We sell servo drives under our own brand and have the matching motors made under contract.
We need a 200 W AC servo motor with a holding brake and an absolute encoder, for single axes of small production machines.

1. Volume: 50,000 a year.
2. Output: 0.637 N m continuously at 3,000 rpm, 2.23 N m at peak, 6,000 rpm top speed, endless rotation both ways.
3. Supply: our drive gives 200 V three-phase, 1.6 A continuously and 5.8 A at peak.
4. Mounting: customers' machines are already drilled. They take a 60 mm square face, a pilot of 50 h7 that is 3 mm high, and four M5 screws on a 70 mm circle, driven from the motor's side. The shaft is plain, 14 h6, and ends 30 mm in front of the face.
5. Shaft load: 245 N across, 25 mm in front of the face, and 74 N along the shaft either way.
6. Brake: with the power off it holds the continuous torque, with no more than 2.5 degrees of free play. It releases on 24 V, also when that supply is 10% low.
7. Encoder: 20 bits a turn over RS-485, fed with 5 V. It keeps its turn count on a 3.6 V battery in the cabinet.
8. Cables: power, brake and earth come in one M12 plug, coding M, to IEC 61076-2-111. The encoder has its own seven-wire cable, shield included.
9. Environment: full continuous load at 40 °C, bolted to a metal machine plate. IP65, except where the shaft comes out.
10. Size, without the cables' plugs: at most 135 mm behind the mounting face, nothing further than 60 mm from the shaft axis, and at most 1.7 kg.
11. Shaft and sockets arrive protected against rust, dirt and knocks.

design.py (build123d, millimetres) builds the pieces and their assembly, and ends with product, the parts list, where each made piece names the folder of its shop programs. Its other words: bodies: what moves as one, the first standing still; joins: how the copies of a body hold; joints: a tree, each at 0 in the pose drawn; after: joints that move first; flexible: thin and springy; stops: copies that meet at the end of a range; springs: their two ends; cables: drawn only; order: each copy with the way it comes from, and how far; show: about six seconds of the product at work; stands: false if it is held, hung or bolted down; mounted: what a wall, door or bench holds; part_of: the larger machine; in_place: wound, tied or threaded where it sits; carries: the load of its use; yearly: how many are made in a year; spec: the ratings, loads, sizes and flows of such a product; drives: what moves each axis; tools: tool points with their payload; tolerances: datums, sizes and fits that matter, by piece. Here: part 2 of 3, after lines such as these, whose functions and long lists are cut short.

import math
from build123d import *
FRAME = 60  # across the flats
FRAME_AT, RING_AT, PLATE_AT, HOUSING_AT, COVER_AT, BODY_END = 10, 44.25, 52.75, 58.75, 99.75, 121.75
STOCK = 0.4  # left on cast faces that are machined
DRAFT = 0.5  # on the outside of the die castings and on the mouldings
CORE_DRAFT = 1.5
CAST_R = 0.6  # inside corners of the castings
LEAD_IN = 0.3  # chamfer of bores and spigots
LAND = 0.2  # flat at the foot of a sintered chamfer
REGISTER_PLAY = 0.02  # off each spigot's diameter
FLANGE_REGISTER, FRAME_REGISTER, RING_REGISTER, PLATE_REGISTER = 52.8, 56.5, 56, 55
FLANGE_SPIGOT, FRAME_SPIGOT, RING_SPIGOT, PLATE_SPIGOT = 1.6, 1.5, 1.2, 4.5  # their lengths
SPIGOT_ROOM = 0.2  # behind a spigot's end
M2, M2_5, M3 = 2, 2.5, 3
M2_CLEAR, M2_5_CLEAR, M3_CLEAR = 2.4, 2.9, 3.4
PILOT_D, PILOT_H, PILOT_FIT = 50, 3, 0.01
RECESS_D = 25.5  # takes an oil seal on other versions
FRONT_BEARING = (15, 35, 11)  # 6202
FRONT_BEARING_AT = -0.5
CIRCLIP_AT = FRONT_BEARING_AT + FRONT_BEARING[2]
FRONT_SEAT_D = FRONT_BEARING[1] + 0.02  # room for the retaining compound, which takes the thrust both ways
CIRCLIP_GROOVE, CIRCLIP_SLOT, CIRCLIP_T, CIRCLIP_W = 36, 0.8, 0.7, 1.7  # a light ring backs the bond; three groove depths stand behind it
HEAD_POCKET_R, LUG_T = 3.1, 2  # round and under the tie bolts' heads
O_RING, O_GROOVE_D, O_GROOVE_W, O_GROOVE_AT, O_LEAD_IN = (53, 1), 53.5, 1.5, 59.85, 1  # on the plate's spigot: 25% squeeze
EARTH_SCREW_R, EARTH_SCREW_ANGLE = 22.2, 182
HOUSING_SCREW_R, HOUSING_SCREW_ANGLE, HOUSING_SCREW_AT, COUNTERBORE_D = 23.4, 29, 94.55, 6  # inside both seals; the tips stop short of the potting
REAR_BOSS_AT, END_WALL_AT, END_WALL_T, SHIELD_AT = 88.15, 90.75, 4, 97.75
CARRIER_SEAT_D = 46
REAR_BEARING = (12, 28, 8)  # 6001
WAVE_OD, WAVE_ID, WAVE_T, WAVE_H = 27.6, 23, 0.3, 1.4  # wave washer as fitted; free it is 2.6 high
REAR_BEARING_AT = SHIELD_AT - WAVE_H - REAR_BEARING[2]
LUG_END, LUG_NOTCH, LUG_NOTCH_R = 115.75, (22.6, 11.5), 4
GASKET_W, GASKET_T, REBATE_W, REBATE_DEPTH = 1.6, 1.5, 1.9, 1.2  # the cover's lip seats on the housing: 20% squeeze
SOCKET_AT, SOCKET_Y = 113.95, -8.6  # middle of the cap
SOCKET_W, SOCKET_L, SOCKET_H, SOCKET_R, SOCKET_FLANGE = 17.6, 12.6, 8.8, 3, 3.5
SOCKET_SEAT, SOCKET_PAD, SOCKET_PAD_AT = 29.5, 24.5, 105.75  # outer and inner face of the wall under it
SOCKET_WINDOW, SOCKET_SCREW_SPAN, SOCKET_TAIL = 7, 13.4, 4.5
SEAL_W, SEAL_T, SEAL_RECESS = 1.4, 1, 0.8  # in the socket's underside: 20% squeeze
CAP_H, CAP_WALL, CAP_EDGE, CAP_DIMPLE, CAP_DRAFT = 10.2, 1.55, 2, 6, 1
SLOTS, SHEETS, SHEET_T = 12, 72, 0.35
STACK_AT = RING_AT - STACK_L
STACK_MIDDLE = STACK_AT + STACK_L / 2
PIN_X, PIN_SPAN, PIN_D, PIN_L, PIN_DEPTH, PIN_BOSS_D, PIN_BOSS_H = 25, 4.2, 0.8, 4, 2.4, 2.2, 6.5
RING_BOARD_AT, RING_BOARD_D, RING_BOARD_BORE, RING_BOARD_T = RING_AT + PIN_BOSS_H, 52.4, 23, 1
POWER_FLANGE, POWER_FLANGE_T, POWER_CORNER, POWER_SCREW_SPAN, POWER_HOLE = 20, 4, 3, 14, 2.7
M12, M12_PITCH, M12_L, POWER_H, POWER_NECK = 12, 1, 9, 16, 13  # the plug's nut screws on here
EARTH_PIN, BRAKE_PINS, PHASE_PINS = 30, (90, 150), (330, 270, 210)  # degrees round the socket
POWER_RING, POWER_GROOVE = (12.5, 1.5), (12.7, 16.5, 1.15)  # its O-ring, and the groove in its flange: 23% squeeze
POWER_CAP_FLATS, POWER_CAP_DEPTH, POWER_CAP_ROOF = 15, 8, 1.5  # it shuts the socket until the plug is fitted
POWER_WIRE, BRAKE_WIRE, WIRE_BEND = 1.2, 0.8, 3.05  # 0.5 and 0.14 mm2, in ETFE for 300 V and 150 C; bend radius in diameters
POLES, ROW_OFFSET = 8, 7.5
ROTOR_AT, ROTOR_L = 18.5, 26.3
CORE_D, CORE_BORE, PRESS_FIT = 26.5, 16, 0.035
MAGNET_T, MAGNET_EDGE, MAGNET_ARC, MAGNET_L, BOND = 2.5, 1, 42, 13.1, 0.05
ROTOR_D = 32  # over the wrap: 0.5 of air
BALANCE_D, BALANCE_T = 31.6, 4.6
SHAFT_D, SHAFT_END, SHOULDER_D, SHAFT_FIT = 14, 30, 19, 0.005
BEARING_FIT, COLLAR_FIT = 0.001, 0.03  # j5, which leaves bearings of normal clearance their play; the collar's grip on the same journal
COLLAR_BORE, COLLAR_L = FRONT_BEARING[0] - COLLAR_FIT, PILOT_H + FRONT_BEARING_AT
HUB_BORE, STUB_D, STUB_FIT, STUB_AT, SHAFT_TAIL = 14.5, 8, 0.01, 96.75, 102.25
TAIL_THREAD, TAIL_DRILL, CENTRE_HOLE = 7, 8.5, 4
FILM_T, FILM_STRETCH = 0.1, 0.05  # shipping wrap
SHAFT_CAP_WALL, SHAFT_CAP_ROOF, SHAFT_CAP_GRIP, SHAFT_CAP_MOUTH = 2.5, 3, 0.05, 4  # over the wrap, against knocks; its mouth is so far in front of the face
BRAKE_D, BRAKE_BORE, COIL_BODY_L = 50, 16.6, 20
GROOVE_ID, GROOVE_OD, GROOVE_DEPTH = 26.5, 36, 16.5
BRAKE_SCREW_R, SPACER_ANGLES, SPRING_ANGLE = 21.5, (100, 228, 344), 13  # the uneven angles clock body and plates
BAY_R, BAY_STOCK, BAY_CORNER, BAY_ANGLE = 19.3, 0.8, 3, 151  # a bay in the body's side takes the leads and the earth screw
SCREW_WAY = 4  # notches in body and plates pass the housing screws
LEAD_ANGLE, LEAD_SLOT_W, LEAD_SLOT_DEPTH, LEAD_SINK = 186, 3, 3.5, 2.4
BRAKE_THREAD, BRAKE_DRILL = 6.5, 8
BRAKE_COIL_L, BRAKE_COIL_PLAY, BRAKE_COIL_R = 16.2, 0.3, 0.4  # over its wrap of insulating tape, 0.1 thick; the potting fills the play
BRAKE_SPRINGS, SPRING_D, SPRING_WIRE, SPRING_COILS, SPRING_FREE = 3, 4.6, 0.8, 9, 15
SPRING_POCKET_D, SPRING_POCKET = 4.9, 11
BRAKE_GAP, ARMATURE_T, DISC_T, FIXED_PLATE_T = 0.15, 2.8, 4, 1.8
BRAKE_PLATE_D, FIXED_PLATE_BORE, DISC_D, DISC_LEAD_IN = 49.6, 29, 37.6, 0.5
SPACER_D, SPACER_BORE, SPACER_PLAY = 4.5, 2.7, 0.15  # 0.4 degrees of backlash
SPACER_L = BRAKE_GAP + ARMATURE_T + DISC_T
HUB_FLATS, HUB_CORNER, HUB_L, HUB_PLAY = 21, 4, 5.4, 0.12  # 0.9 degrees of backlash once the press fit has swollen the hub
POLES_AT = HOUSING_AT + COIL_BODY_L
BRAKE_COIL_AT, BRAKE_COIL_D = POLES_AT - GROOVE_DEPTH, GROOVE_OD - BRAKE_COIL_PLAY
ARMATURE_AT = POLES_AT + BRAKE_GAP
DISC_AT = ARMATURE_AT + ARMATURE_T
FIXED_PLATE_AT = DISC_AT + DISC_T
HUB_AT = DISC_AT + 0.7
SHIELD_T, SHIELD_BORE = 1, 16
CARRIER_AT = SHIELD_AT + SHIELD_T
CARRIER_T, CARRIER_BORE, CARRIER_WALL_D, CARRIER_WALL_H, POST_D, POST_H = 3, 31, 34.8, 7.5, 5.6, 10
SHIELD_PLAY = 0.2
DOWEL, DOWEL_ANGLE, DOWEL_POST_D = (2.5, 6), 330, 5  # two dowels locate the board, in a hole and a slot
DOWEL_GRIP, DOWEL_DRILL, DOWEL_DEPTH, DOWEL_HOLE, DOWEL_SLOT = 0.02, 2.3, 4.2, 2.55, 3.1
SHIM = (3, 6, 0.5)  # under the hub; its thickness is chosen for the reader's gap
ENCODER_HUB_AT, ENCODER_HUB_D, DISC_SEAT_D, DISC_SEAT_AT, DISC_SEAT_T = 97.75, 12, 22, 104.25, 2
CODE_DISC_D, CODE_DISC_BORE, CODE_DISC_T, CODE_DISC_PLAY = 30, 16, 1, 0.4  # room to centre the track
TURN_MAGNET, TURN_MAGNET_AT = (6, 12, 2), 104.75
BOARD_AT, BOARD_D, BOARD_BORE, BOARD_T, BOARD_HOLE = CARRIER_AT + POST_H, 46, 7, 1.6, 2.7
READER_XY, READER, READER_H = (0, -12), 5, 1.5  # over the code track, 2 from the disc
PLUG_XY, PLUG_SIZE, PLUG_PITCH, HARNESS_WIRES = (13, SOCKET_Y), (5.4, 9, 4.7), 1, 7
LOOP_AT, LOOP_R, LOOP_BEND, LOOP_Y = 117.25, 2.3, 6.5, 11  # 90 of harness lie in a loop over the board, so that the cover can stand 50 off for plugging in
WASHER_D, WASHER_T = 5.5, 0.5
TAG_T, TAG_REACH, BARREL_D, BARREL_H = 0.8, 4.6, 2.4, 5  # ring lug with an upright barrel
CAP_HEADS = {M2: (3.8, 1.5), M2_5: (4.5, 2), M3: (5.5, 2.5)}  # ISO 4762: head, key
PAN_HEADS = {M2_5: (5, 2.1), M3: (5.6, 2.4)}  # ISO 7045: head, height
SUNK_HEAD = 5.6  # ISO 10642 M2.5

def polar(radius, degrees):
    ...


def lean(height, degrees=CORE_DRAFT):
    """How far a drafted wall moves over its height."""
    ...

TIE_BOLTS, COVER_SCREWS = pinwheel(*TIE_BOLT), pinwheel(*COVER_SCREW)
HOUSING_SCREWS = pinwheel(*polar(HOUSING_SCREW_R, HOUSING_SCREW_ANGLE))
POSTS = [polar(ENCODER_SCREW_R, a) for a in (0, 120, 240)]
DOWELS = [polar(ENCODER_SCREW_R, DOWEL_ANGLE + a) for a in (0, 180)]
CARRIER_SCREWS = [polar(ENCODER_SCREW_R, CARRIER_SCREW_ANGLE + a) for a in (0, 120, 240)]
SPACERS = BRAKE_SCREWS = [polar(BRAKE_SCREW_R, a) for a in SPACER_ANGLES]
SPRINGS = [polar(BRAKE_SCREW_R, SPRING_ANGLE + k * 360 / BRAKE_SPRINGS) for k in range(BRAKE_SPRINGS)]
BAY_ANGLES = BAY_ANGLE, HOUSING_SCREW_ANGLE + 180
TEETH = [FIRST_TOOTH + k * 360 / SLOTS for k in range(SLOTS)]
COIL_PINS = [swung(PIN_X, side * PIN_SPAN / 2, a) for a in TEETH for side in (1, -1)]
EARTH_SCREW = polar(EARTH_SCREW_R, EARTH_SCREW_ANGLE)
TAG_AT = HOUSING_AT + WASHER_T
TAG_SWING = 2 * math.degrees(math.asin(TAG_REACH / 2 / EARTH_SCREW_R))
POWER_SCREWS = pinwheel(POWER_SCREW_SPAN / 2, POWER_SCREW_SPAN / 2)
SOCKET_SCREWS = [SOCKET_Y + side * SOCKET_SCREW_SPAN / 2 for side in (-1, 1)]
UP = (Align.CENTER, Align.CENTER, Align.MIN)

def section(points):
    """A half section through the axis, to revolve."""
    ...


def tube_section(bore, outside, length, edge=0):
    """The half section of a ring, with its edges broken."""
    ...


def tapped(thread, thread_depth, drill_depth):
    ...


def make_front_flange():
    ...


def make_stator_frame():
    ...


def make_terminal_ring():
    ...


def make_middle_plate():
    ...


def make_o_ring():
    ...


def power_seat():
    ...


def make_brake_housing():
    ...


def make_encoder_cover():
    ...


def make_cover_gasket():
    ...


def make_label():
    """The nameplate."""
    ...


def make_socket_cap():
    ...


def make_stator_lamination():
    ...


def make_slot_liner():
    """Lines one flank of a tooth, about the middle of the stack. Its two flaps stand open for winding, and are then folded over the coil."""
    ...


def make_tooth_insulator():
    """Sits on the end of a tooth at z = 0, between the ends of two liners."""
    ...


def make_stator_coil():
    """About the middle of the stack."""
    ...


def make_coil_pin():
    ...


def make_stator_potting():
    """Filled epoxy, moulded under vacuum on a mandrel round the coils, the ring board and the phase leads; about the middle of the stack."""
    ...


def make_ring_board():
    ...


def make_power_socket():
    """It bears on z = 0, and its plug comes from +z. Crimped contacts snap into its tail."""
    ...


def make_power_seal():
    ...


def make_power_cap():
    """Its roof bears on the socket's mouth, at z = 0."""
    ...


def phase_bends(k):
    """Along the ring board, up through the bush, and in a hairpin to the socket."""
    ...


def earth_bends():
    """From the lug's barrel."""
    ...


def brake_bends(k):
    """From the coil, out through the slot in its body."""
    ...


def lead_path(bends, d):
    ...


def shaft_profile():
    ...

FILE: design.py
def make_shaft():
    with BuildPart() as shaft:
        revolve(section([(0, CENTRE_HOLE / 2 - SHAFT_END), (CENTRE_HOLE / 2, -SHAFT_END), *shaft_profile(), (CENTRE_HOLE / 2, SHAFT_TAIL), (0, SHAFT_TAIL - CENTRE_HOLE / 2)]), Axis.Z)
        with Locations((0, 0, SHAFT_TAIL)):
            add(tapped(M3, TAIL_THREAD, TAIL_DRILL), mode=Mode.SUBTRACT)
    return shaft.part


def make_shaft_collar():
    """The shoulder in the pilot's recess keeps the front bearing's inner ring; it is a ring of its own, pressed on after the bearing"""
    with BuildPart() as collar:
        revolve(tube_section(COLLAR_BORE, SHOULDER_D, COLLAR_L), Axis.Z)
        chamfer(collar.edges().filter_by(GeomType.CIRCLE).group_by(Axis.Z)[-1].sort_by(SortBy.RADIUS)[0], LEAD_IN)
    return collar.part


def make_rotor_core():
    with BuildPart() as core:
        revolve(tube_section(CORE_BORE, CORE_D, ROTOR_L), Axis.Z)
        chamfer(core.edges().filter_by(GeomType.CIRCLE).group_by(SortBy.RADIUS)[0], LEAD_IN)
    return core.part


def make_rotor_magnet():
    seat = CORE_D / 2 + BOND
    with BuildPart() as magnet:
        with BuildSketch():
            with BuildLine():
                under = ThreePointArc(polar(seat, -MAGNET_ARC / 2), (seat, 0), polar(seat, MAGNET_ARC / 2))
                crown = ThreePointArc(polar(seat + MAGNET_EDGE, -MAGNET_ARC / 2), (seat + MAGNET_T, 0), polar(seat + MAGNET_EDGE, MAGNET_ARC / 2))
                Line(under @ 0, crown @ 0)
                Line(under @ 1, crown @ 1)
            make_face()
        extrude(amount=MAGNET_L)
    return magnet.part


def make_magnet_wrap():
    with BuildPart() as wrap:
        revolve(tube_section(CORE_D + 2 * (BOND + MAGNET_T), ROTOR_D, ROTOR_L), Axis.Z)
    return wrap.part


def make_balance_ring():
    """Drilled as needed when the rotor is balanced."""
    with BuildPart() as ring:
        revolve(tube_section(CORE_BORE, BALANCE_D, BALANCE_T), Axis.Z)
        chamfer(ring.edges().filter_by(GeomType.CIRCLE).group_by(SortBy.RADIUS)[0], LEAD_IN)
    return ring.part


def make_bearing_inner(bore, outside, width):
    with BuildPart() as ring:
        revolve(tube_section(bore, bore + 0.32 * (outside - bore), width, 0.3), Axis.Z)
    return ring.part


def make_bearing_outer(bore, outside, width):
    """With its balls and two seals."""
    with BuildPart() as ring:
        revolve(tube_section(outside - 0.25 * (outside - bore), outside, width, 0.3), Axis.Z)
        with Locations((0, 0, 0.4)):
            Cylinder(outside / 2 - 1, width - 0.8, align=UP)
        Hole((bore + 0.32 * (outside - bore) + 0.5) / 2)
    return ring.part


def make_circlip():
    with BuildPart() as ring:
        revolve(tube_section(CIRCLIP_GROOVE - 2 * CIRCLIP_W, CIRCLIP_GROOVE, CIRCLIP_T), Axis.Z, 345)
    return ring.part


def make_wave_washer():
    wave = (WAVE_H - WAVE_T) / 2
    edges = [Edge.make_spline([(*polar(d / 2, a), wave + wave * math.cos(math.radians(3 * a))) for a in range(0, 360, 10)], periodic=True) for d in (WAVE_ID, WAVE_OD)]
    with BuildPart() as washer:
        extrude(Face.make_surface_from_curves(*edges), amount=WAVE_T, dir=(0, 0, 1))
    return washer.part


def make_shaft_wrap():
    with BuildPart() as film:
        Cylinder(SHAFT_D / 2 + FILM_T, SHAFT_END - PILOT_H - 0.5 + FILM_T, align=UP)
        with Locations((0, 0, FILM_T)):
            Cylinder((SHAFT_D - FILM_STRETCH) / 2, SHAFT_END, align=UP, mode=Mode.SUBTRACT)
    return film.part


def make_shaft_cap():
    """Its roof starts at z = 0. The bore's draft leaves it free at the mouth, and it grips the film at the shaft's tip."""
    bore, length = SHAFT_D / 2 + FILM_T - SHAFT_CAP_GRIP, SHAFT_END + FILM_T + SHAFT_CAP_ROOF - SHAFT_CAP_MOUTH
    outside = bore + SHAFT_CAP_WALL
    with BuildPart() as cap:
        revolve(section([(0, 0), (outside, 0), (outside + lean(length, DRAFT), length), (bore + lean(length - SHAFT_CAP_ROOF, DRAFT), length), (bore, SHAFT_CAP_ROOF), (0, SHAFT_CAP_ROOF)]), Axis.Z)
        fillet(cap.edges().group_by(Axis.Z)[0], CAP_EDGE)
    return cap.part


# ======== Brake

def notches(radius, angles, width):
    """Round-ended slots from this radius outward."""
    with BuildSketch() as slots:
        with Locations(*[Rot(0, 0, a) * Pos(radius + 5, 0) for a in angles]):
            SlotCenterToCenter(10, width)
    return slots.sketch


def screw_ways():
    return notches(HOUSING_SCREW_R, [HOUSING_SCREW_ANGLE + a for a in (0, 90, 180, 270)], SCREW_WAY)


def bay(stock=0):
    (first, last), middle, width = BAY_ANGLES, BAY_R + BAY_CORNER + stock, 2 * BAY_CORNER - stock / 4
    with BuildSketch() as way:
        SlotArc(CenterArc((0, 0), middle, first, last - first, mode=Mode.PRIVATE), width)
        add(notches(middle, BAY_ANGLES, width))
    return way.sketch


def coil_body_outline():
    """As pressed: the wall behind the bay is thicker than it ends."""
    with BuildSketch() as outline:
        Circle(BRAKE_D / 2)
        add([screw_ways(), bay(BAY_STOCK)], mode=Mode.SUBTRACT)
    return outline.sketch


def coil_body_compact():
    with BuildPart() as compact:
        extrude(coil_body_outline(), amount=COIL_BODY_L)
        Hole(BRAKE_BORE / 2)
        revolve(tube_section(GROOVE_ID, GROOVE_OD, GROOVE_DEPTH).moved(Pos(0, 0, COIL_BODY_L - GROOVE_DEPTH)), Axis.Z, mode=Mode.SUBTRACT)
    return compact.part


def make_brake_coil_body():
    """Its back is at z = 0, its poles are at the other end."""
    with BuildPart() as body:
        add(coil_body_compact())
        extrude(bay(), amount=COIL_BODY_L, mode=Mode.SUBTRACT)
        with Locations((0, 0, COIL_BODY_L)):
            with Locations(*SPRINGS):
                Hole(SPRING_POCKET_D / 2, SPRING_POCKET)
            with PolarLocations(BAY_R, 1, LEAD_ANGLE):
                Box(6, LEAD_SLOT_W, 2 * LEAD_SLOT_DEPTH, mode=Mode.SUBTRACT)
        with Locations(*[Location((x, y, 0), (180, 0, 0)) for x, y in BRAKE_SCREWS], *[(x, y, COIL_BODY_L) for x, y in SPACERS]):
            add(tapped(M2_5, BRAKE_THREAD, BRAKE_DRILL), mode=Mode.SUBTRACT)
    return body.part


def make_brake_coil():
    """Wound in layers on a split mandrel, varnished and taped all round, so that it carries itself and fills the groove."""
    with BuildPart() as coil:
        revolve(tube_section(GROOVE_ID + BRAKE_COIL_PLAY, BRAKE_COIL_D, BRAKE_COIL_L), Axis.Z)
        fillet(coil.edges().filter_by(GeomType.CIRCLE), BRAKE_COIL_R)
    return coil.part


def make_brake_spring():
    with BuildPart() as spring:
        revolve(tube_section(SPRING_D - 2 * SPRING_WIRE, SPRING_D, SPRING_POCKET + BRAKE_GAP), Axis.Z)
    return spring.part


def brake_plate_outline(bore, notch, deeper=0):
    with BuildSketch() as plate:
        Circle(BRAKE_PLATE_D / 2)
        Circle(bore / 2, mode=Mode.SUBTRACT)
        add([notches(BRAKE_SCREW_R - deeper, SPACER_ANGLES, notch), screw_ways()], mode=Mode.SUBTRACT)
    return plate.sketch


def armature_outline():
    """Three of its notches slide on the spacers; it covers the bay, and so keeps the leads from the disc."""
    return brake_plate_outline(BRAKE_BORE, SPACER_D + SPACER_PLAY, SPACER_PLAY)


def make_brake_armature():
    with BuildPart() as armature:
        extrude(armature_outline(), amount=ARMATURE_T)
    return armature.part


def make_brake_plate():
    with BuildPart() as plate:
        extrude(brake_plate_outline(FIXED_PLATE_BORE, M2_5_CLEAR), amount=FIXED_PLATE_T)
    return plate.part


def make_brake_spacer():
    with BuildPart() as spacer:
        revolve(tube_section(SPACER_BORE, SPACER_D, SPACER_L), Axis.Z)
    return spacer.part


def make_friction_disc():
    with BuildPart() as disc:
        with BuildSketch():
            Circle(DISC_D / 2)
            RectangleRounded(HUB_FLATS + HUB_PLAY, HUB_FLATS + HUB_PLAY, HUB_CORNER, mode=Mode.SUBTRACT)
        extrude(amount=DISC_T)
        chamfer([edge for face in disc.faces().filter_by(Plane.XY) for edge in face.inner_wires()[0].edges()], DISC_LEAD_IN)
    return disc.part


def make_brake_hub():
    with BuildPart() as hub:
        with BuildSketch():
            RectangleRounded(HUB_FLATS - 2 * LAND, HUB_FLATS - 2 * LAND, HUB_CORNER - LAND)
            Circle(HUB_BORE / 2, mode=Mode.SUBTRACT)
        extrude(amount=HUB_L)
        chamfer(hub.edges().filter_by(Plane.XY), LEAD_IN)
        with BuildSketch(Plane.XY.offset(LEAD_IN)):
            RectangleRounded(HUB_FLATS, HUB_FLATS, HUB_CORNER)
            Circle(HUB_BORE / 2 + 1, mode=Mode.SUBTRACT)
        extrude(amount=HUB_L - 2 * LEAD_IN)
    return hub.part


# ======== Encoder

def shield_outline():
    with BuildSketch() as shield:
        Circle((CARRIER_SEAT_D - SHIELD_PLAY) / 2)
        Circle(SHIELD_BORE / 2, mode=Mode.SUBTRACT)
        with Locations(*CARRIER_SCREWS):
            Circle(M2_5_CLEAR / 2, mode=Mode.SUBTRACT)
    return shield.sketch


def make_flux_shield():
    """Keeps the brake's flux from the turn sensors, and backs the wave washer."""
    with BuildPart() as shield:
        extrude(shield_outline(), amount=SHIELD_T)
    return shield.part

def encoder_carrier_casting():
    base, wall, bore, top = CARRIER_SEAT_D / 2 + STOCK, CARRIER_WALL_D / 2, CARRIER_BORE / 2, POST_H + STOCK
    with BuildPart() as casting:
        revolve(section([(bore, -STOCK), (base, -STOCK), (base - lean(CARRIER_T + STOCK), CARRIER_T), (wall, CARRIER_T), (wall - lean(CARRIER_WALL_H - CARRIER_T), CARRIER_WALL_H),
                         (bore + lean(CARRIER_WALL_H, 3), CARRIER_WALL_H)]), Axis.Z)
        fillet(casting.edges().filter_by(GeomType.CIRCLE).group_by(Axis.Z)[1].sort_by(SortBy.RADIUS)[0], CAST_R)
        for places, d in ((POSTS, POST_D), (DOWELS, DOWEL_POST_D)):
            with Locations(*[(x, y, CARRIER_T) for x, y in places]):
                Cone(d / 2, d / 2 - lean(top - CARRIER_T), top - CARRIER_T, align=UP)
        with BuildSketch(Plane.XY.offset(CARRIER_T)):  # webs tie the posts to the wall
            with PolarLocations(wall + 0.5, len(POSTS)):
                Rectangle(2, 4)
            with PolarLocations(wall + 0.5, len(DOWELS), DOWEL_ANGLE):
                Rectangle(2, 3.4)
        extrude(amount=CARRIER_WALL_H - CARRIER_T, taper=CORE_DRAFT)
    return casting.part


def make_encoder_carrier():
    pilot = (CARRIER_SEAT_D - REGISTER_PLAY) / 2
    with BuildPart() as carrier:
        add(encoder_carrier_casting())
        revolve(section([(0, 0), (pilot - 0.1, 0), (pilot, 0.1), (pilot, POST_H), (0, POST_H)]), Axis.Z, mode=Mode.INTERSECT)
        for places, d in ((CARRIER_SCREWS, M2_5_CLEAR), (POSTS, M2_5)):
            with Locations(*places):
                Hole(d / 2)
        with Locations(*[(x, y, POST_H) for x, y in DOWELS]):
            CounterBoreHole(DOWEL_DRILL / 2, (DOWEL[0] - DOWEL_GRIP) / 2, DOWEL_DEPTH)
    return carrier.part


def make_dowel():
    with BuildPart() as dowel:
        Cylinder(DOWEL[0] / 2, DOWEL[1], align=UP)
        chamfer(dowel.edges().filter_by(GeomType.CIRCLE), DOWEL[0] / 10)
    return dowel.part


def make_shim():
    with BuildPart() as shim:
        revolve(tube_section(*SHIM), Axis.Z)
    return shim.part


def make_encoder_hub():
    end, seat, pocket = (z - ENCODER_HUB_AT for z in (SHAFT_TAIL + SHIM[2], DISC_SEAT_AT, TURN_MAGNET_AT))
    top, boss, well = seat + 2, (CODE_DISC_BORE - CODE_DISC_PLAY) / 2, TURN_MAGNET[1] / 2 + 0.1
    with BuildPart() as hub:
        revolve(section([(STUB_D / 2, LEAD_IN), (STUB_D / 2 + LEAD_IN, 0), (ENCODER_HUB_D / 2, 0), (ENCODER_HUB_D / 2, seat - DISC_SEAT_T), (DISC_SEAT_D / 2, seat - DISC_SEAT_T), (DISC_SEAT_D / 2, seat), (boss, seat),
                         (boss, top - LEAD_IN), (boss - LEAD_IN, top), (well, top), (well, pocket), (M3_CLEAR / 2, pocket), (M3_CLEAR / 2, end), (STUB_D / 2, end)]), Axis.Z)
    return hub.part


def make_code_disc():
    with BuildPart() as disc:
        revolve(tube_section(CODE_DISC_BORE, CODE_DISC_D, CODE_DISC_T, 0.1), Axis.Z)
    return disc.part


def make_turn_magnet():
    with BuildPart() as magnet:
        revolve(tube_section(*TURN_MAGNET, 0.2), Axis.Z)
    return magnet.part


def make_encoder_board():
    with BuildPart() as board:
        revolve(tube_section(BOARD_BORE, BOARD_D, BOARD_T), Axis.Z)
        with Locations(*POSTS):
            Hole(BOARD_HOLE / 2)
        with BuildSketch():
            with Locations(DOWELS[0]):
                Circle(DOWEL_HOLE / 2)
            with Locations(DOWELS[1]):
                SlotOverall(DOWEL_SLOT, DOWEL_HOLE, DOWEL_ANGLE)
        extrude(amount=BOARD_T, mode=Mode.SUBTRACT)
    return board.part


def make_optical_reader():
    """Light source and detector side by side, each under its window."""
    with BuildPart() as reader:
        Box(READER, READER, READER_H, align=UP)
        with BuildSketch(Plane.XY.offset(READER_H)):
            with Locations((0, -1.4)):
                Circle(0.5)
            with Locations((0, 0.8)):
                Rectangle(3.4, 2)
        extrude(amount=-0.2, mode=Mode.SUBTRACT)
    return reader.part


def make_harness_plug():
    """Keyed header with its plug; the wires leave toward -x."""
    with BuildPart() as plug:
        Box(*PLUG_SIZE, align=UP)
        with Locations((-PLUG_SIZE[0] / 2, 0, 0.4)):
            Box(2, PLUG_SIZE[1] - 1, PLUG_SIZE[2] - 0.8, align=(Align.MAX, Align.CENTER, Align.MIN))
    return plug.part


def make_encoder_socket():
    """It bears on z = 0; its long side is along x."""
    with BuildPart() as socket:
        with BuildSketch():
            RectangleRounded(SOCKET_W, SOCKET_L, SOCKET_R)
            with GridLocations(SOCKET_SCREW_SPAN, 0, 2, 1):
                Circle(M2_CLEAR / 2, mode=Mode.SUBTRACT)
        extrude(amount=SOCKET_FLANGE)
        with BuildSketch():
            RectangleRounded(8, SOCKET_L - 0.6, 1.5)
        extrude(amount=SOCKET_H)
        with BuildSketch():
            RectangleRounded(SOCKET_WINDOW + 2 * SEAL_W + 0.5, SOCKET_WINDOW + 2 * SEAL_W + 0.5, 1.6 + SEAL_W)
        extrude(amount=SEAL_RECESS, mode=Mode.SUBTRACT)
        with BuildSketch(Plane.XY.offset(SEAL_RECESS)):
            RectangleRounded(SOCKET_WINDOW - 0.2, SOCKET_WINDOW - 0.2, 1.6)
        extrude(amount=-SEAL_RECESS - SOCKET_TAIL)
        with BuildSketch(Plane.XY.offset(SOCKET_H)):
            RectangleRounded(6.4, SOCKET_L - 2.4, 1)
            with Locations((3.2, 2)):
                Rectangle(1.2, 1.2, mode=Mode.SUBTRACT)  # key
            with Locations(*[(-1.2, 2 * k - 3) for k in range(4)], *[(1.2, 2 * k - 2) for k in range(3)]):
                Circle(0.3, mode=Mode.SUBTRACT)  # seven pins
        extrude(amount=-5, mode=Mode.SUBTRACT)
    return socket.part


def make_socket_seal():
    with BuildPart() as seal:
        with BuildSketch():
            RectangleRounded(SOCKET_WINDOW + 2 * SEAL_W, SOCKET_WINDOW + 2 * SEAL_W, 1.6 + SEAL_W)
            RectangleRounded(SOCKET_WINDOW, SOCKET_WINDOW, 1.6, mode=Mode.SUBTRACT)
        extrude(amount=SEAL_T)
    return seal.part


# ======== Fasteners

def shank(d, length):
    return [(0, -length), (0.38 * d, -length), (d / 2, 0.12 * d - length), (d / 2, 0)]


def make_cap_screw(d, length):
    head, key = CAP_HEADS[d]
    with BuildPart() as screw:
        revolve(section([*shank(d, length), (head / 2, 0), (head / 2, 0.9 * d), (head / 2 - 0.08 * d, d), (0, d)]), Axis.Z)
        with BuildSketch(Plane.XY.offset(d)):
            RegularPolygon(key / 2, 6, major_radius=False)
        extrude(amount=-0.55 * d, mode=Mode.SUBTRACT)
    return screw.part


def make_pan_screw(d, length):
    head, height = PAN_HEADS[d]
    with BuildPart() as screw:
        revolve(section([*shank(d, length), (head / 2, 0), (head / 2, height), (0, height)]), Axis.Z)
        fillet(screw.edges().group_by(Axis.Z)[-1], 0.55 * height)
        with BuildSketch(Plane.XY.offset(height)):
            Rectangle(0.5 * head, 0.2 * d)
            Rectangle(0.2 * d, 0.5 * head)
        extrude(amount=-0.6 * height, mode=Mode.SUBTRACT)
    return screw.part


def make_sunk_screw(length):
    """M2.5; the top of its head is at z = 0."""
    cone = (SUNK_HEAD - M2_5) / 2
    with BuildPart() as screw:
        revolve(section([*shank(M2_5, length)[:-1], (M2_5 / 2, -cone), (SUNK_HEAD / 2, 0), (0, 0)]), Axis.Z)
        with BuildSketch():
            RegularPolygon(0.75, 6, major_radius=False)
        extrude(amount=-1.1, mode=Mode.SUBTRACT)
    return screw.part


def make_safety_washer():
    with BuildPart() as washer:
        revolve(tube_section(3.2, WASHER_D, WASHER_T), Axis.Z)
    return washer.part


def make_earth_tag():
    with BuildPart() as tag:
        with BuildSketch():
            Circle(WASHER_D / 2)
            with Locations((TAG_REACH / 2, 0)):
                Rectangle(TAG_REACH, BARREL_D - 0.4)
            Circle(1.6, mode=Mode.SUBTRACT)
        extrude(amount=TAG_T)
        with Locations((TAG_REACH, 0, 0)):
            Cylinder(BARREL_D / 2, BARREL_H, align=UP)
        with Locations((TAG_REACH, 0, BARREL_H)):
            Hole(POWER_WIRE / 2, BARREL_H - 1)
    return tag.part


# ======== Assembly: the motor lies on a flat, shaft toward -x, encoder socket toward -y, power socket toward +y

def at(station, x=0, y=0, turn=0, flip=False):
    return Pos(0, 0, FRAME / 2) * Plane.YZ.location * Pos(x, y, station) * Rot(0, 0, turn) * Rot(180 * flip, 0, 0)


def on_flat(station, out, y=0, turn=0):
    """On the flat that carries the encoder socket, z pointing out of it."""
    return at(station, -out, y) * Rot(0, -90, 0) * Rot(0, 0, turn)


def far(station, x=0, y=0, turn=0, flip=False):
    """Half a turn round: what is drawn toward -x faces the power socket."""
    return at(station, -x, -y, turn + 180, flip)


def on_pad(x=0, y=0, z=0):
    """On the power socket's seat, z pointing out of it."""
    return at(HOUSING_AT) * power_seat().location * Pos(x, y, z)


def spot(station, x=0, y=0):
    return [station, x, y + FRAME / 2]


def far_spot(station, x=0, y=0):
    return spot(station, -x, -y)


if __name__ == "__main__":
    lamination, insulator, coil, pin, magnet = make_stator_lamination(), make_tooth_insulator(), make_stator_coil(), make_coil_pin(), make_rotor_magnet()
    liner, balance_ring, spring, spacer, washer = make_slot_liner(), make_balance_ring(), make_brake_spring(), make_brake_spacer(), make_safety_washer()
    tie_bolt, housing_screw, cover_screw = make_cap_screw(M3, 50), make_cap_screw(M3, 40), make_pan_screw(M2_5, 20)
    plate_screw, short_screw, socket_screw, brake_screw, dowel = make_cap_screw(M2_5, 14), make_cap_screw(M2_5, 8), make_cap_screw(M2, 6), make_sunk_screw(10), make_dowel()
    assembly = Compound(children=[
        at(0) * make_front_flange(),  # Front flange-1
        at(FRAME_AT) * make_stator_frame(),  # Stator frame-1
        at(RING_AT) * make_terminal_ring(),  # Terminal ring-1
        far(PLATE_AT) * make_middle_plate(),  # Middle plate-1
        at(O_GROOVE_AT + O_GROOVE_W / 2) * make_o_ring(),  # O-ring-1
        at(HOUSING_AT) * make_brake_housing(),  # Brake housing-1
        at(COVER_AT - (GASKET_T - REBATE_DEPTH) / 2) * make_cover_gasket(),  # Cover gasket-1
        at(COVER_AT) * make_encoder_cover(),  # Encoder cover-1
        *[at(PLATE_AT + LUG_T, *p) * washer for p in TIE_BOLTS],  # Safety washer
        *[at(PLATE_AT + LUG_T + WASHER_T, *p) * tie_bolt for p in TIE_BOLTS],  # Tie bolt
        *[at(HOUSING_SCREW_AT, *p) * housing_screw for p in HOUSING_SCREWS],  # Housing screw
        *[at(LUG_END, *p) * cover_screw for p in COVER_SCREWS],  # Cover screw
        *[at(STACK_AT + k * SHEET_T, turn=a) * lamination for a in TEETH for k in range(SHEETS)],  # Stator lamination
        *[at(STACK_MIDDLE, turn=a, flip=flip) * liner for flip in (False, True) for a in TEETH],  # Slot liner
        *[at(z, turn=a, flip=z == STACK_AT) * insulator for z in (STACK_AT, RING_AT) for a in TEETH],  # Tooth insulator
        *[at(STACK_MIDDLE, turn=a) * coil for a in TEETH],  # Stator coil
        *[at(RING_BOARD_AT - PIN_DEPTH, *p, turn=TEETH[k // 2]) * pin for k, p in enumerate(COIL_PINS)],  # Coil pin
        far(STACK_MIDDLE) * make_stator_potting(),  # Stator potting-1
        far(RING_BOARD_AT) * make_ring_board(),  # Ring board-1
        on_pad(z=POWER_GROOVE[2] / 2) * make_power_seal(),  # Power seal-1
        on_pad() * make_power_socket(),  # Power socket-1
        *[on_pad(*p, POWER_FLANGE_T) * short_screw for p in POWER_SCREWS],  # Power screw
        on_pad(z=POWER_H) * make_power_cap(),  # Power cap-1
        on_flat((RING_AT + PLATE_AT) / 2, FRAME / 2) * make_label(),  # Label-1
        far(HOUSING_AT, *EARTH_SCREW) * washer,  # Safety washer-5
        far(TAG_AT, *EARTH_SCREW, turn=EARTH_SCREW_ANGLE - 90 - TAG_SWING / 2) * make_earth_tag(),  # Earth tag-1
        far(TAG_AT + TAG_T, *EARTH_SCREW) * washer,  # Safety washer-6
        far(TAG_AT + TAG_T + WASHER_T, *EARTH_SCREW) * make_pan_screw(M3, 6),  # Earth screw-1
        at(0) * make_shaft(),  # Shaft-1
        at(-PILOT_H) * make_shaft_collar(),  # Shaft collar-1
        at(FRONT_BEARING_AT) * make_bearing_inner(*FRONT_BEARING),  # Front bearing inner ring-1
        at(FRONT_BEARING_AT) * make_bearing_outer(*FRONT_BEARING),  # Front bearing outer ring-1
        at(CIRCLIP_AT) * make_circlip(),  # Circlip-1
        *[at(z) * balance_ring for z in (ROTOR_AT - BALANCE_T, ROTOR_AT + ROTOR_L)],  # Balance ring
        at(ROTOR_AT) * make_rotor_core(),  # Rotor core-1
        *[at(z, turn=k * 360 / POLES + turn) * magnet for z, turn in ((ROTOR_AT, 0), (ROTOR_AT + ROTOR_L - MAGNET_L, ROW_OFFSET)) for k in range(POLES)],  # Rotor magnet
        at(ROTOR_AT) * make_magnet_wrap(),  # Magnet wrap-1
        at(REAR_BEARING_AT) * make_bearing_inner(*REAR_BEARING),  # Rear bearing inner ring-1
        at(REAR_BEARING_AT) * make_bearing_outer(*REAR_BEARING),  # Rear bearing outer ring-1
        at(SHIELD_AT - WAVE_H) * make_wave_washer(),  # Wave washer-1
        at(HUB_AT) * make_brake_hub(),  # Brake hub-1
        at(DISC_AT) * make_friction_disc(),  # Friction disc-1
        far(FIXED_PLATE_AT) * make_brake_plate(),  # Brake plate-1
        far(ARMATURE_AT) * make_brake_armature(),  # Brake armature-1
        far(HOUSING_AT) * make_brake_coil_body(),  # Brake coil body-1
        at(BRAKE_COIL_AT) * make_brake_coil(),  # Brake coil-1
        *[far(POLES_AT - SPRING_POCKET, *p) * spring for p in SPRINGS],  # Brake spring
        *[far(POLES_AT, *p) * spacer for p in SPACERS],  # Brake spacer
        *[far(FIXED_PLATE_AT + FIXED_PLATE_T, *p) * plate_screw for p in SPACERS],  # Brake plate screw
        *[far(PLATE_AT + RING_SPIGOT + SPIGOT_ROOM, *p, flip=True) * brake_screw for p in BRAKE_SCREWS],  # Brake screw
        at(SHIELD_AT) * make_flux_shield(),  # Flux shield-1
        at(CARRIER_AT) * make_encoder_carrier(),  # Encoder carrier-1
        *[at(CARRIER_AT + CARRIER_T, *p) * short_screw for p in CARRIER_SCREWS],  # Carrier screw
        *[at(BOARD_AT - DOWEL_DEPTH, *p) * dowel for p in DOWELS],  # Dowel
        at(SHAFT_TAIL) * make_shim(),  # Shim-1
        at(ENCODER_HUB_AT) * make_encoder_hub(),  # Encoder hub-1
        at(DISC_SEAT_AT) * make_code_disc(),  # Code disc-1
        at(TURN_MAGNET_AT) * make_turn_magnet(),  # Turn magnet-1
        at(TURN_MAGNET_AT) * make_cap_screw(M3, 8),  # Centre screw-1
        at(BOARD_AT) * make_encoder_board(),  # Encoder board-1
        at(BOARD_AT, *READER_XY, flip=True) * make_optical_reader(),  # Optical reader-1
        at(BOARD_AT + BOARD_T, *PLUG_XY, turn=180) * make_harness_plug(),  # Harness plug-1
        *[at(BOARD_AT + BOARD_T, *p) * short_screw for p in POSTS],  # Board screw
        on_flat(SOCKET_AT, SOCKET_SEAT - (SEAL_T - SEAL_RECESS) / 2, SOCKET_Y, 90) * make_socket_seal(),  # Socket seal-1
        on_flat(SOCKET_AT, SOCKET_SEAT, SOCKET_Y, 90) * make_encoder_socket(),  # Encoder socket-1
        *[on_flat(SOCKET_AT, SOCKET_SEAT + SOCKET_FLANGE, y) * socket_screw for y in SOCKET_SCREWS],  # Socket screw
        on_flat(SOCKET_AT, FRAME / 2, SOCKET_Y, 90) * make_socket_cap(),  # Socket cap-1
        at(-SHAFT_END - FILM_T) * make_shaft_wrap(),  # Shaft wrap-1
        at(-SHAFT_END - FILM_T - SHAFT_CAP_ROOF) * make_shaft_cap(),  # Shaft cap-1
    ])


def copies(name, count, first=1):
    return [f"{name}-{k}" for k in range(first, first + count)]


def made(folder, material, finish, **more):
    return {"folder": folder, "material": material, "finish": finish, **more}


def put(names, way, travel):
    return {"put": [names] if isinstance(names, str) else names, "from": way, "travel": travel}


def limits(datums, *features):
    return {"general": "ISO 2768-mK", "datums": datums, "features": list(features)}


def fit(d, z, size, angle=0, **more):
    return {"at": [*polar(d / 2, angle), z], "size": size, **more}


def level(radius, z, within, angle=0):
    return {"at": [*polar(radius, angle), z], "place": within}


def pressed_ring(bore, length):
    return limits([[bore / 2 + 1, 0, 0]], fit(bore, length / 2, "H6"))


def held_thickness(radius, thickness, within, *more):
    return limits([[radius, 0, 0]], level(radius, thickness, within), *more)


def held_square(flats, z, others):
    """Adds both widths of a square to a piece's limits."""
    return limits([*others["datums"], [-flats / 2, 0, z], [0, -flats / 2, z]], *others["features"], *(level(flats / 2, z, SQUARE_BAND, angle) for angle in (0, 90)))


def housing_limits(register, length, *more):
    """From its front face and the register in it."""
    return limits([[FACE_R, 0, 0], [register / 2, 0, 1.1]], fit(register, 1.1, "H6"), level(FACE_R, length, LENGTH_BAND), *more)


def spigot_limits(register, end):
    return fit(register - REGISTER_PLAY, end - 0.6, "js6", position=SPIGOT_RUN_OUT)


def outward(degrees):
    return [0, *polar(1, degrees)]


def power_lead(bends, d, colour):
    """A point at each end of its bends, and in their middles."""
    edges = lead_path(bends, d).order_edges()
    marks = [(edge, t) for edge in edges for t in ((0, 0.5) if edge.geom_type == GeomType.CIRCLE else (0,))] + [(edges[-1], 1)]
    places = [(edge @ t, edge % t) for edge, t in marks]
    return {"d": d, "finish": f"{colour} plastic", "through": [["stator", far_spot(p.Z, p.X, p.Y), [way.Z, -way.X, -way.Y]] for p, way in places]}


def harness_wire(k):
    """Out of the plug, back over it, round a loop under the cover's roof, and to the socket."""
    shift, mouth, height = (k - (HARNESS_WIRES - 1) / 2) * PLUG_PITCH, PLUG_XY[0] + PLUG_SIZE[0] / 2 + 2, BOARD_AT + BOARD_T + PLUG_SIZE[2] / 2
    y, leg, knee = SOCKET_Y + shift, LOOP_BEND + shift, SOCKET_Y + LOOP_BEND
    loop = [(mouth, y, 180), (2 * LOOP_BEND, y, 180), (leg, knee, 90), (leg, LOOP_Y, 90), (0, LOOP_Y + leg, 180), (-leg, LOOP_Y, 270), (-leg, knee, 270), (-2 * LOOP_BEND, y, 180)]
    return [["stator", spot(height, mouth, y), outward(0)], ["stator", spot((height + LOOP_AT) / 2, mouth + LOOP_R, y), REAR], *(["stator", spot(LOOP_AT, u, v), outward(way)] for u, v, way in loop),
            ["stator", spot(SOCKET_AT, SOCKET_TAIL - SOCKET_SEAT, y), SIDE]]


def segment_steps(k):
    """One tooth is stacked, insulated and wound while it is loose."""
    return {"group": f"segment {k + 1}", "steps": [
        {"put": PACKS[k][:1]},
        *[put(sheet, REAR, 2) for sheet in PACKS[k][1:]],
        put(LINERS[k], outward(TEETH[k] + 90), 8),
        put(LINERS[SLOTS + k], outward(TEETH[k] - 90), 8),
        put(INSULATORS[k], FRONT, 5),
        put(INSULATORS[SLOTS + k], REAR, 5),
        put(PINS[2 * k:2 * k + 2], REAR, 5),
        {"put": [COILS[k]], "in_place": "wound"},
    ]}


FRONT, REAR, SIDE, FAR_SIDE = [-1, 0, 0], [1, 0, 0], [0, -1, 0], [0, 1, 0]
PAINT = "#343836 paint"
PACKS = [copies("Stator lamination", SHEETS, 1 + k * SHEETS) for k in range(SLOTS)]
COILS, MAGNETS = copies("Stator coil", SLOTS), copies("Rotor magnet", 2 * POLES)
LINERS, INSULATORS, PINS = copies("Slot liner", 2 * SLOTS), copies("Tooth insulator", 2 * SLOTS), copies("Coil pin", 2 * SLOTS)
RELEASED = {"brake": BRAKE_GAP}
FACE_R, LENGTH_BAND = 29.1, 0.03  # where the housings' faces are gauged; limits of each length between the bearings
SQUARE_BAND = 0.03  # across the flats of brake hub and friction disc, so that the disc floats
RUN_OUT, SPIGOT_RUN_OUT = 0.02, 0.025  # to the piece's register: of a seat for bearing or stator, and of the joint with the next piece
FRONT_JOURNAL, REAR_JOURNAL = ((d + BEARING_FIT, z + width / 2) for (d, _, width), z in ((FRONT_BEARING, FRONT_BEARING_AT), (REAR_BEARING, REAR_BEARING_AT)))
SHAFT_SEATS = [REAR_JOURNAL, (CORE_BORE + PRESS_FIT, STACK_MIDDLE), (HUB_BORE + PRESS_FIT, HUB_AT + HUB_L / 2), (STUB_D - STUB_FIT, SHAFT_TAIL - 2)]

product = {
    "name": "AC servo motor, 200 W, with holding brake and absolute encoder",
    "yearly": 50000,
    "pieces": {
        "Front flange": made("front_flange", "aluminium A380", PAINT),  # the mounting face and all fits are masked and stay bare
        "Stator frame": made("stator_frame", "aluminium 6063-T6", PAINT),
        "Terminal ring": made("terminal_ring", "aluminium A380", PAINT),
        "Middle plate": made("middle_plate", "aluminium A380", PAINT),
        "Brake housing": made("brake_housing", "aluminium A380", PAINT),
        "Encoder cover": made("encoder_cover", "aluminium A380", PAINT),
        "Cover gasket": made("cover_gasket", "rubber NBR", "black rubber"),
        "Label": made("label", "PET", "#dddddb plastic"),
        "Socket cap": made("socket_cap", "PVC", "#0c0d0c plastic", flexible=True),
        "Shaft cap": made("shaft_cap", "LDPE", "white plastic"),  # the film gives under its grip
        "Stator lamination": made("stator_lamination", "electrical steel M270-35A", "steel"),
        "Tooth insulator": made("tooth_insulator", "PA6-GF30 V0", "#eee6cc plastic"),
        "Ring board": made("ring_board", "FR4", "green"),
        "Shaft": made("shaft", "steel C45", "steel"),
        "Shaft collar": made("shaft_collar", "steel C45", "steel"),
        "Rotor core": made("rotor_core", "sintered steel", "steel"),  # soft magnetic iron, as is the brake's coil body
        "Balance ring": made("balance_ring", "sintered bronze", "bronze"),
        "Brake hub": made("brake_hub", "sintered steel", "steel"),
        # a moulded lining: phenolic resin with aramid fibre and friction fillers, friction 0.4 and at least 0.3 on nickel up to 150 C; the fillers are not listed
        "Friction disc": made("friction_disc", "bakelite", "#4a3626 plastic"),
        "Brake plate": made("brake_plate", "steel DC01", "nickel"),
        "Brake armature": made("brake_armature", "steel DC01", "nickel"),
        "Brake coil body": made("brake_coil_body", "sintered steel", "blackened steel"),
        "Brake spring": made("brake_spring", "spring steel", "steel"),
        "Brake spacer": made("brake_spacer", "cold-heading steel C10C", "steel"),
        "Flux shield": made("flux_shield", "galvanised steel DX51D", "zinc steel"),
        "Encoder carrier": made("encoder_carrier", "aluminium A380", "aluminium"),
        "Encoder hub": made("encoder_hub", "aluminium 6061-T6", "aluminium"),
        "Encoder board": made("encoder_board", "FR4", "green"),
        # wire, paper, tape and resin are bought in bulk; the maker winds, folds and pours them
        "Stator coil": {"bought": "enamelled copper wire 0.4, class F, 90 turns", "material": "copper", "finish": "copper", "grams": 7.8},
        "Brake coil": {"bought": "enamelled copper wire 0.2, class F, 1370 turns, wrapped in polyimide tape, 24 V 7.9 W, for a brake of 0.9 N m", "material": "copper", "finish": "copper", "grams": 38},
        "Slot liner": {"bought": "aramid insulating paper 0.2, class H, cut and folded", "material": "aramid paper", "finish": "#e8dfb8 plastic", "grams": 0.1},
        "Coil pin": {"bought": "tinned brass terminal pin, square 0.6 x 4", "material": "brass", "finish": "tin", "grams": 0.012},
        "Stator potting": {"bought": "filled epoxy potting resin", "material": "epoxy", "finish": "#8a6a3a plastic", "grams": 20},
        "Rotor magnet": {"bought": "neodymium arc magnet N42SH, crowned, 10 x 13.1 x 2.5", "material": "neodymium magnet", "finish": "nickel", "grams": 2.04},
        "Magnet wrap": {"bought": "glass tape 0.08 in epoxy", "material": "glass fibre", "finish": "clear", "grams": 0.97},
        "Front bearing inner ring": {"bought": "BEARING 6202"},
        "Front bearing outer ring": {"bought": "BEARING 6202", "finish": "blackened steel"},
        "Rear bearing inner ring": {"bought": "BEARING 6001"},
        "Rear bearing outer ring": {"bought": "BEARING 6001"},
        "Circlip": {"bought": "light retaining ring for bore 35, one turn of flat wire 1.7 x 0.7, groove 36 x 0.8", "material": "spring steel", "finish": "blackened spring steel", "grams": 0.97, "flexible": True},
        "O-ring": {"bought": "ORING 53x1", "material": "rubber FKM", "finish": "black rubber"},
        "Shim": {"bought": "shim ring 3 x 6 x 0.5, steel, DIN 988", "material": "steel strip, cold rolled", "finish": "steel", "grams": 0.083},
        "Dowel": {"bought": "ISO2338 2.5x6"},
        "Wave washer": {"bought": "wave spring washer for bearing 6001, 27.6 x 23 x 0.3, 40 N", "material": "spring steel", "finish": "bright steel", "grams": 0.43, "flexible": True},
        "Code disc": {"bought": "reflective glass code disc 30 x 16 x 1, absolute", "material": "glass", "finish": "chrome", "grams": 1.3},
        "Turn magnet": {"bought": "ring magnet 12 x 6 x 2, magnetised across, neodymium N35SH", "material": "neodymium magnet", "finish": "nickel", "grams": 1.27},
        "Optical reader": {"bought": "reflective optical encoder chip, absolute, 20 bit, 3.3 V, for 105 C", "material": "epoxy", "finish": "black plastic", "grams": 0.1},
        "Harness plug": {"bought": "wire-to-board connector Molex Pico-Clasp, 7 pins, 1 A, for 105 C", "material": "PA6", "finish": "white plastic", "grams": 0.3},
        # any M12 cable plug of coding M to IEC 61076-2-111 fits; it belongs to the drive's cable
        "Power socket": {"bought": "M12 power connector, coding M, 6 pins (5 + PE), square flange 20, crimp contacts, 630 V 8 A, IP67, for 105 C", "material": "zinc, nickel plated", "finish": "nickel", "grams": 14,
                         "threads": [{"male": True, "d": M12, "pitch": M12_PITCH, "from": [0, 0, POWER_H], "to": [0, 0, POWER_H - M12_L]}]},
        "Power cap": {"bought": "protective screw cap for M12 connectors with pins", "material": "PA6", "finish": "black plastic", "grams": 1.1,
                      "threads": [{"male": False, "d": M12, "pitch": M12_PITCH, "from": [0, 0, -POWER_CAP_DEPTH], "to": [0, 0, 0]}]},
        "Power seal": {"bought": "ORING 12.5x1.5", "material": "rubber FKM", "finish": "black rubber"},
        # a flanged receptacle from a connector maker's range for servo motors, sold with its seal; its plug belongs to the drive's cable
        "Encoder socket": {"bought": "servo encoder connector, 7 pins, 30 V 1 A, IP67", "material": "PBT-GF30 V0", "finish": "black plastic", "grams": 2},
        "Socket seal": {"bought": "flat seal for the encoder connector", "material": "rubber NBR", "finish": "black rubber", "grams": 0.1},
        "Earth tag": {"bought": "crimp ring lug M3, 0.5 mm2, 0.8 thick, bent 90 degrees", "material": "copper", "finish": "tin", "grams": 0.29},
        "Shaft wrap": {"bought": "rust-inhibiting polyethylene stretch film", "material": "LDPE", "finish": "clear", "grams": 0.1, "flexible": True},
        "Safety washer": {"bought": "serrated safety washer S3, 3.2 x 5.5 x 0.5", "material": "spring steel", "finish": "zinc steel", "grams": 0.06},
        # screws without a safety washer carry a patch of thread lock, which is not drawn
        "Tie bolt": {"bought": "ISO4762 M3x50", "finish": "blackened steel"},

        "Housing screw": {"bought": "ISO4762 M3x40", "finish": "blackened steel"},
        "Cover screw": {"bought": "ISO7045 M2.5x20", "finish": "blackened steel"},
        "Earth screw": {"bought": "ISO7045 M3x6"},
        "Brake plate screw": {"bought": "ISO4762 M2.5x14"},
        "Brake screw": {"bought": "ISO10642 M2.5x10"},
        "Carrier screw": {"bought": "ISO4762 M2.5x8"},
        "Board screw": {"bought": "ISO4762 M2.5x8"},
        "Centre screw": {"bought": "ISO4762 M3x8", "finish": "stainless steel"},
        "Socket screw": {"bought": "ISO4762 M2x6"},
        "Power screw": {"bought": "ISO4762 M2.5x8"},
    },
    "bodies": {
        "stator": ["Front flange-1"],
        # the friction disc turns with the hub, but floats along it and has a little backlash
        "rotor": ["Shaft-1", "Shaft collar-1", "Front bearing inner ring-1", "Rear bearing inner ring-1", *copies("Balance ring", 2), "Rotor core-1", *MAGNETS, "Magnet wrap-1", "Brake hub-1", "Friction disc-1",
                  "Shim-1", "Encoder hub-1", "Code disc-1", "Turn magnet-1", "Centre screw-1", "Shaft wrap-1", "Shaft cap-1"],
        "armature": ["Brake armature-1"],
    },
    "joins": [
        # One-part epoxy for 155 C bonds the back of each pack, along its whole seat, to the frame: 175 N m at 2 MPa, and 2 C across the film.
        # It cures at 120 C; as the frame cools, it closes on the ring and presses the dry joints between the packs shut.
        *[[pack[SHEETS // 2], "Stator frame-1", "glue"] for pack in PACKS],
        *[[a, b, "glue"] for pack in PACKS for a, b in zip(pack, pack[1:])],  # bonding varnish
        *[[coil, INSULATORS[k + end], "tie"] for k, coil in enumerate(COILS) for end in (0, SLOTS)],
        *[[pin, INSULATORS[SLOTS + k // 2], "press"] for k, pin in enumerate(PINS)],
        *[[pin, other, "solder"] for k, pin in enumerate(PINS) for other in (COILS[k // 2], "Ring board-1")],
        ["Stator potting-1", "Stator frame-1", "glue"],
        *[[part, "Stator potting-1", "glue"] for part in (*LINERS, *(pack[-1] for pack in PACKS))],
        # flange sealant in the three joints round the stator; its film is not drawn
        *[[a, b, "glue"] for a, b in (("Front flange-1", "Stator frame-1"), ("Stator frame-1", "Terminal ring-1"), ("Terminal ring-1", "Middle plate-1"))],
        ["Front bearing outer ring-1", "Front flange-1", "glue"],  # retaining compound
        ["Cover gasket-1", "Encoder cover-1", "glue"],  # it is self-adhesive on that side
        *[[dowel, "Encoder carrier-1", "press"] for dowel in copies("Dowel", 2)],
        ["Label-1", "Terminal ring-1", "glue"],
        *[[part, "Shaft-1", "press"] for part in ("Shaft collar-1", "Front bearing inner ring-1", "Rear bearing inner ring-1", *copies("Balance ring", 2), "Rotor core-1", "Brake hub-1")],
        *[[magnet, other, "glue"] for magnet in MAGNETS for other in ("Rotor core-1", "Magnet wrap-1")],
        ["Brake coil-1", "Brake coil body-1", "glue"],  # potted in the groove with its leads; the resin is not drawn
        ["Code disc-1", "Encoder hub-1", "glue"],
        ["Turn magnet-1", "Encoder hub-1", "glue"],
        ["Optical reader-1", "Encoder board-1", "solder"],
        ["Harness plug-1", "Encoder board-1", "solder"],
        ["Socket cap-1", "Encoder socket-1", "press"],
        ["Shaft wrap-1", "Shaft-1", "press"],  # the film is stretched round and clings
        ["Shaft cap-1", "Shaft wrap-1", "press"],
    ],
    "joints": [
        {"name": "brake", "type": "slide", "on": "stator", "moves": "armature", "at": spot(ARMATURE_AT), "axis": FRONT, "range": [0, BRAKE_GAP]},
        {"name": "shaft", "type": "hinge", "on": "stator", "moves": "rotor", "at": spot(FRONT_BEARING_AT + FRONT_BEARING[2] / 2), "axis": REAR, "after": RELEASED},
    ],
    "stops": [
        {"joint": "brake", "at": 0, "between": ["Brake armature-1", "Friction disc-1"]},
        {"joint": "brake", "at": BRAKE_GAP, "between": ["Brake armature-1", "Brake coil body-1"]},
    ],
    "springs": [{"copy": f"Brake spring-{k + 1}", "from": ["armature", far_spot(ARMATURE_AT, *p)], "to": ["stator", far_spot(POLES_AT - SPRING_POCKET, *p)]} for k, p in enumerate(SPRINGS)],
    # all twelve coils drive the sixteen magnets on the core, with no gearing; 3,000 rpm rated, 6,000 at most
    "drives": [{"joint": "shaft", "by": ["Stator coil-1", "Rotor core-1"], "rated": 0.637, "peak": 2.23, "speed": 36000, "brake": True}],
    "tools": [{"on": "Shaft-1", "at": spot(-25), "payload_kg": 25}],
    # Rails, all from the servo drive's cabinet, which also holds the fuses, the overload trip, the stop circuit and the brake's varistor:
    #   200 V three-phase, 1.6 A rated and 5.8 A peak: power socket (pins 1 to 3), three leads of 0.5 mm2, ring board, coil pins, coils in star
    #   24 V, 0.33 A, through the brake relay: power socket (pins 4 and 5), two leads, brake coil
    #   earth: power socket (pin PE, which mates first), green-yellow lead of 0.5 mm2, crimped lug between toothed washers on the bare seat of the middle plate
    #   5 V, 0.1 A, the 3.6 V battery and the RS-485 pair: encoder socket, six wires, harness plug, encoder board
    #   the encoder cable's shield: encoder socket, seventh wire, harness plug, plated pad under a board screw, bare post of the carrier, housing
    "cables": [
        *[power_lead(phase_bends(k), POWER_WIRE, colour) for k, colour in enumerate(("red", "white", "blue"))],
        *[power_lead(brake_bends(k), BRAKE_WIRE, "black") for k in range(len(BRAKE_PINS))],
        power_lead(earth_bends(), POWER_WIRE, "#9ab52a"),
        *[{"d": 0.7, "finish": f"{colour} plastic", "through": harness_wire(k)} for k, colour in enumerate(("red", "black", "orange", "brown", "blue", "white", "green"))],
    ],
    "order": [
        {"put": ["Front flange-1"]},
        put(["Front bearing outer ring-1", "Front bearing inner ring-1"], REAR, 20),  # bonded, and held against the lip until the compound has set
        put("Circlip-1", REAR, 10),
        {"group": "rotor", "steps": [
            {"put": ["Shaft-1"]},
            put("Balance ring-1", REAR, 95),
            put("Rotor core-1", REAR, 90),
            put("Balance ring-2", REAR, 65),
            *[put(magnet, outward(k * 360 / POLES + ROW_OFFSET * (k >= POLES)), 20) for k, magnet in enumerate(MAGNETS)],
            {"put": ["Magnet wrap-1"], "in_place": "wound"},  # then cured, magnetised and balanced
        ]},
        put("@rotor", REAR, 50),  # a sleeve in the recess backs the inner ring; for the later presses the shaft's tip stands on an anvil
        put("Shaft collar-1", FRONT, 35),
        {"group": "stator", "steps": [
            {"put": ["Stator frame-1"]},
            {"group": "wound stack", "steps": [
                *[segment_steps(k) for k in range(SLOTS)],
                {"put": ["@segment 1"]},
                *[put(f"@segment {k}", REAR, 40) for k in range(2, SLOTS + 1)],  # round a magnetic mandrel, each tongue in the next groove
            ]},
            put("@wound stack", REAR, 35),  # it stays on its mandrel, which the frame's front register centres, until the bond has cured; a fixture clocks it to the tie bolts' holes
            put("Ring board-1", REAR, 10),  # with the three phase leads soldered in
            put("Terminal ring-1", REAR, 12),
            {"put": ["Stator potting-1"], "in_place": "poured"},  # under vacuum, round a mandrel and under a lid that holds the leads and forms their bush; then flash tested at 1,500 V
        ]},
        put("@stator", REAR, 95),
        {"group": "plate with brake magnet", "steps": [
            {"put": ["Middle plate-1"]},
            put("O-ring-1", REAR, 8),
            {"group": "brake magnet", "steps": [
                {"put": ["Brake coil body-1"]},
                put("Brake coil-1", REAR, 20),  # with its leads in the slot; it is then potted, and flash tested at 500 V
            ]},
            put("@brake magnet", REAR, 10),
            put(copies("Brake screw", 3), FRONT, 15),
        ]},
        put("@plate with brake magnet", REAR, 55),  # the phase leads and their bush come through it
        put(copies("Safety washer", 4), REAR, 10),
        put(copies("Tie bolt", 4), REAR, 60),
        put("Safety washer-5", REAR, 25),
        put("Earth tag-1", REAR, 25),
        put("Safety washer-6", REAR, 25),
        put("Earth screw-1", REAR, 30),  # the bond is measured in the open bay
        put(copies("Brake spring", BRAKE_SPRINGS), REAR, 15),
        put(copies("Brake spacer", 3), REAR, 10),
        put("Brake armature-1", REAR, 30),
        put("Brake hub-1", REAR, 25),
        put("Friction disc-1", REAR, 25),
        put("Brake plate-1", REAR, 20),
        put(copies("Brake plate screw", 3), REAR, 20),  # the air gap is gauged from the side
        put("Brake housing-1", REAR, 50),  # the six leads lie folded in the bay, and are then drawn out through the deburred window
        put(copies("Housing screw", 4), REAR, 50),
        {"group": "power socket", "steps": [{"put": ["Power socket-1"]}, put("Power seal-1", SIDE, 8)]},
        put("@power socket", FAR_SIDE, 15),  # the leads' contacts are snapped in on the way, and the loops go back into the bay
        put(copies("Power screw", 4), FAR_SIDE, 20),  # earth bond and insulation are tested again at the pins
        put(["Rear bearing outer ring-1", "Rear bearing inner ring-1"], REAR, 20),
        put("Wave washer-1", REAR, 10),
        put("Flux shield-1", REAR, 10),
        {"group": "carrier", "steps": [{"put": ["Encoder carrier-1"]}, put(copies("Dowel", 2), REAR, 8)]},
        put("@carrier", REAR, 10),
        put(copies("Carrier screw", 3), REAR, 18),
        put("Shim-1", REAR, 12),  # chosen from the measured height of the posts over the shaft's end
        {"group": "hub", "steps": [{"put": ["Encoder hub-1"]}, put("Turn magnet-1", REAR, 5)]},
        put("@hub", REAR, 15),
        put("Centre screw-1", REAR, 15),  # it clamps the hub against the shaft's end
        put("Code disc-1", REAR, 10),  # under a camera, on the turning shaft, its track is centred within 0.002 (35 arc seconds); then UV light sets the glue
        {"group": "board", "steps": [{"put": ["Encoder board-1"]}, put("Optical reader-1", FRONT, 5), put("Harness plug-1", REAR, 5)]},
        put("@board", REAR, 10),
        put(copies("Board screw", 3), REAR, 12),  # the error left against a master encoder, and the magnets' zero, are then written to the board
        {"group": "cover", "steps": [{"put": ["Encoder cover-1"]}, put("Cover gasket-1", FRONT, 5), put("Socket seal-1", SIDE, 5), put("Encoder socket-1", SIDE, 10), put(copies("Socket screw", 2), SIDE, 15)]},
        put("@cover", REAR, 50),  # plugged in on the way
        put(copies("Cover screw", 4), REAR, 30),
        put("Label-1", SIDE, 5),
        put("Socket cap-1", SIDE, 12),
        put("Power cap-1", FAR_SIDE, 12),
        {"put": ["Shaft wrap-1"], "in_place": "wound"},
        put("Shaft cap-1", FRONT, 35),
    ],
    "show": [
        {"move": RELEASED, "seconds": 0.4},
        {"move": {"shaft": 1080}, "seconds": 2.4, "steady": True},
        {"move": {"shaft": 990}, "seconds": 0.6},
        {"move": {"shaft": 900}, "seconds": 0.6},
        {"move": {"shaft": 0}, "seconds": 1.6},
        {"move": {"brake": 0}, "seconds": 0.4},
    ],
    "stands": False,
    "part_of": "machine axis, whose servo drive feeds and protects it",
    "mounted": ["Front flange-1"],
    "carries": [{"on": ["Shaft-1"], "newtons": 245}, {"on": ["Shaft-1"], "newtons": 74, "way": REAR}],
    "tolerances": {
        # with the bearings' widths, the lengths keep the wave washer at 25 to 47 N, and the brake's hub 0.35 clear of the armature
        "Shaft": limits([[SHOULDER_D / 2 - 1, 0, CIRCLIP_AT], [FRONT_JOURNAL[0] / 2, 0, FRONT_JOURNAL[1]]],
                        fit(SHAFT_D - SHAFT_FIT, -SHAFT_END / 2, [SHAFT_FIT - 0.011, SHAFT_FIT], position=RUN_OUT, ra=0.8), fit(*FRONT_JOURNAL, "js5", ra=0.4),
                        *[fit(*seat, "js5", position=RUN_OUT / 2, ra=0.4) for seat in SHAFT_SEATS],
                        level(HUB_BORE / 2 + 0.3, HUB_AT, 0.05), level(REAR_BEARING[0] / 2 + 0.5, REAR_BEARING_AT, 0.05), level(STUB_D / 2 - 1, SHAFT_TAIL, 0.05)),
        "Front flange": limits([[FACE_R, 0, FRAME_AT], [FRONT_SEAT_D / 2, 0, CIRCLIP_AT / 2]], fit(FRONT_SEAT_D, CIRCLIP_AT / 2, "JS6", ra=1.6), spigot_limits(FLANGE_REGISTER, FRAME_AT + FLANGE_SPIGOT),
                               fit(PILOT_D - PILOT_FIT, -PILOT_H / 2, [PILOT_FIT - 0.025, PILOT_FIT], position=2 * RUN_OUT), level(FACE_R, 0, 0.05), level(RECESS_D / 2 + 3, FRONT_BEARING_AT, LENGTH_BAND),
                               level(CIRCLIP_GROOVE / 2 - 0.2, CIRCLIP_AT + CIRCLIP_SLOT, LENGTH_BAND)),
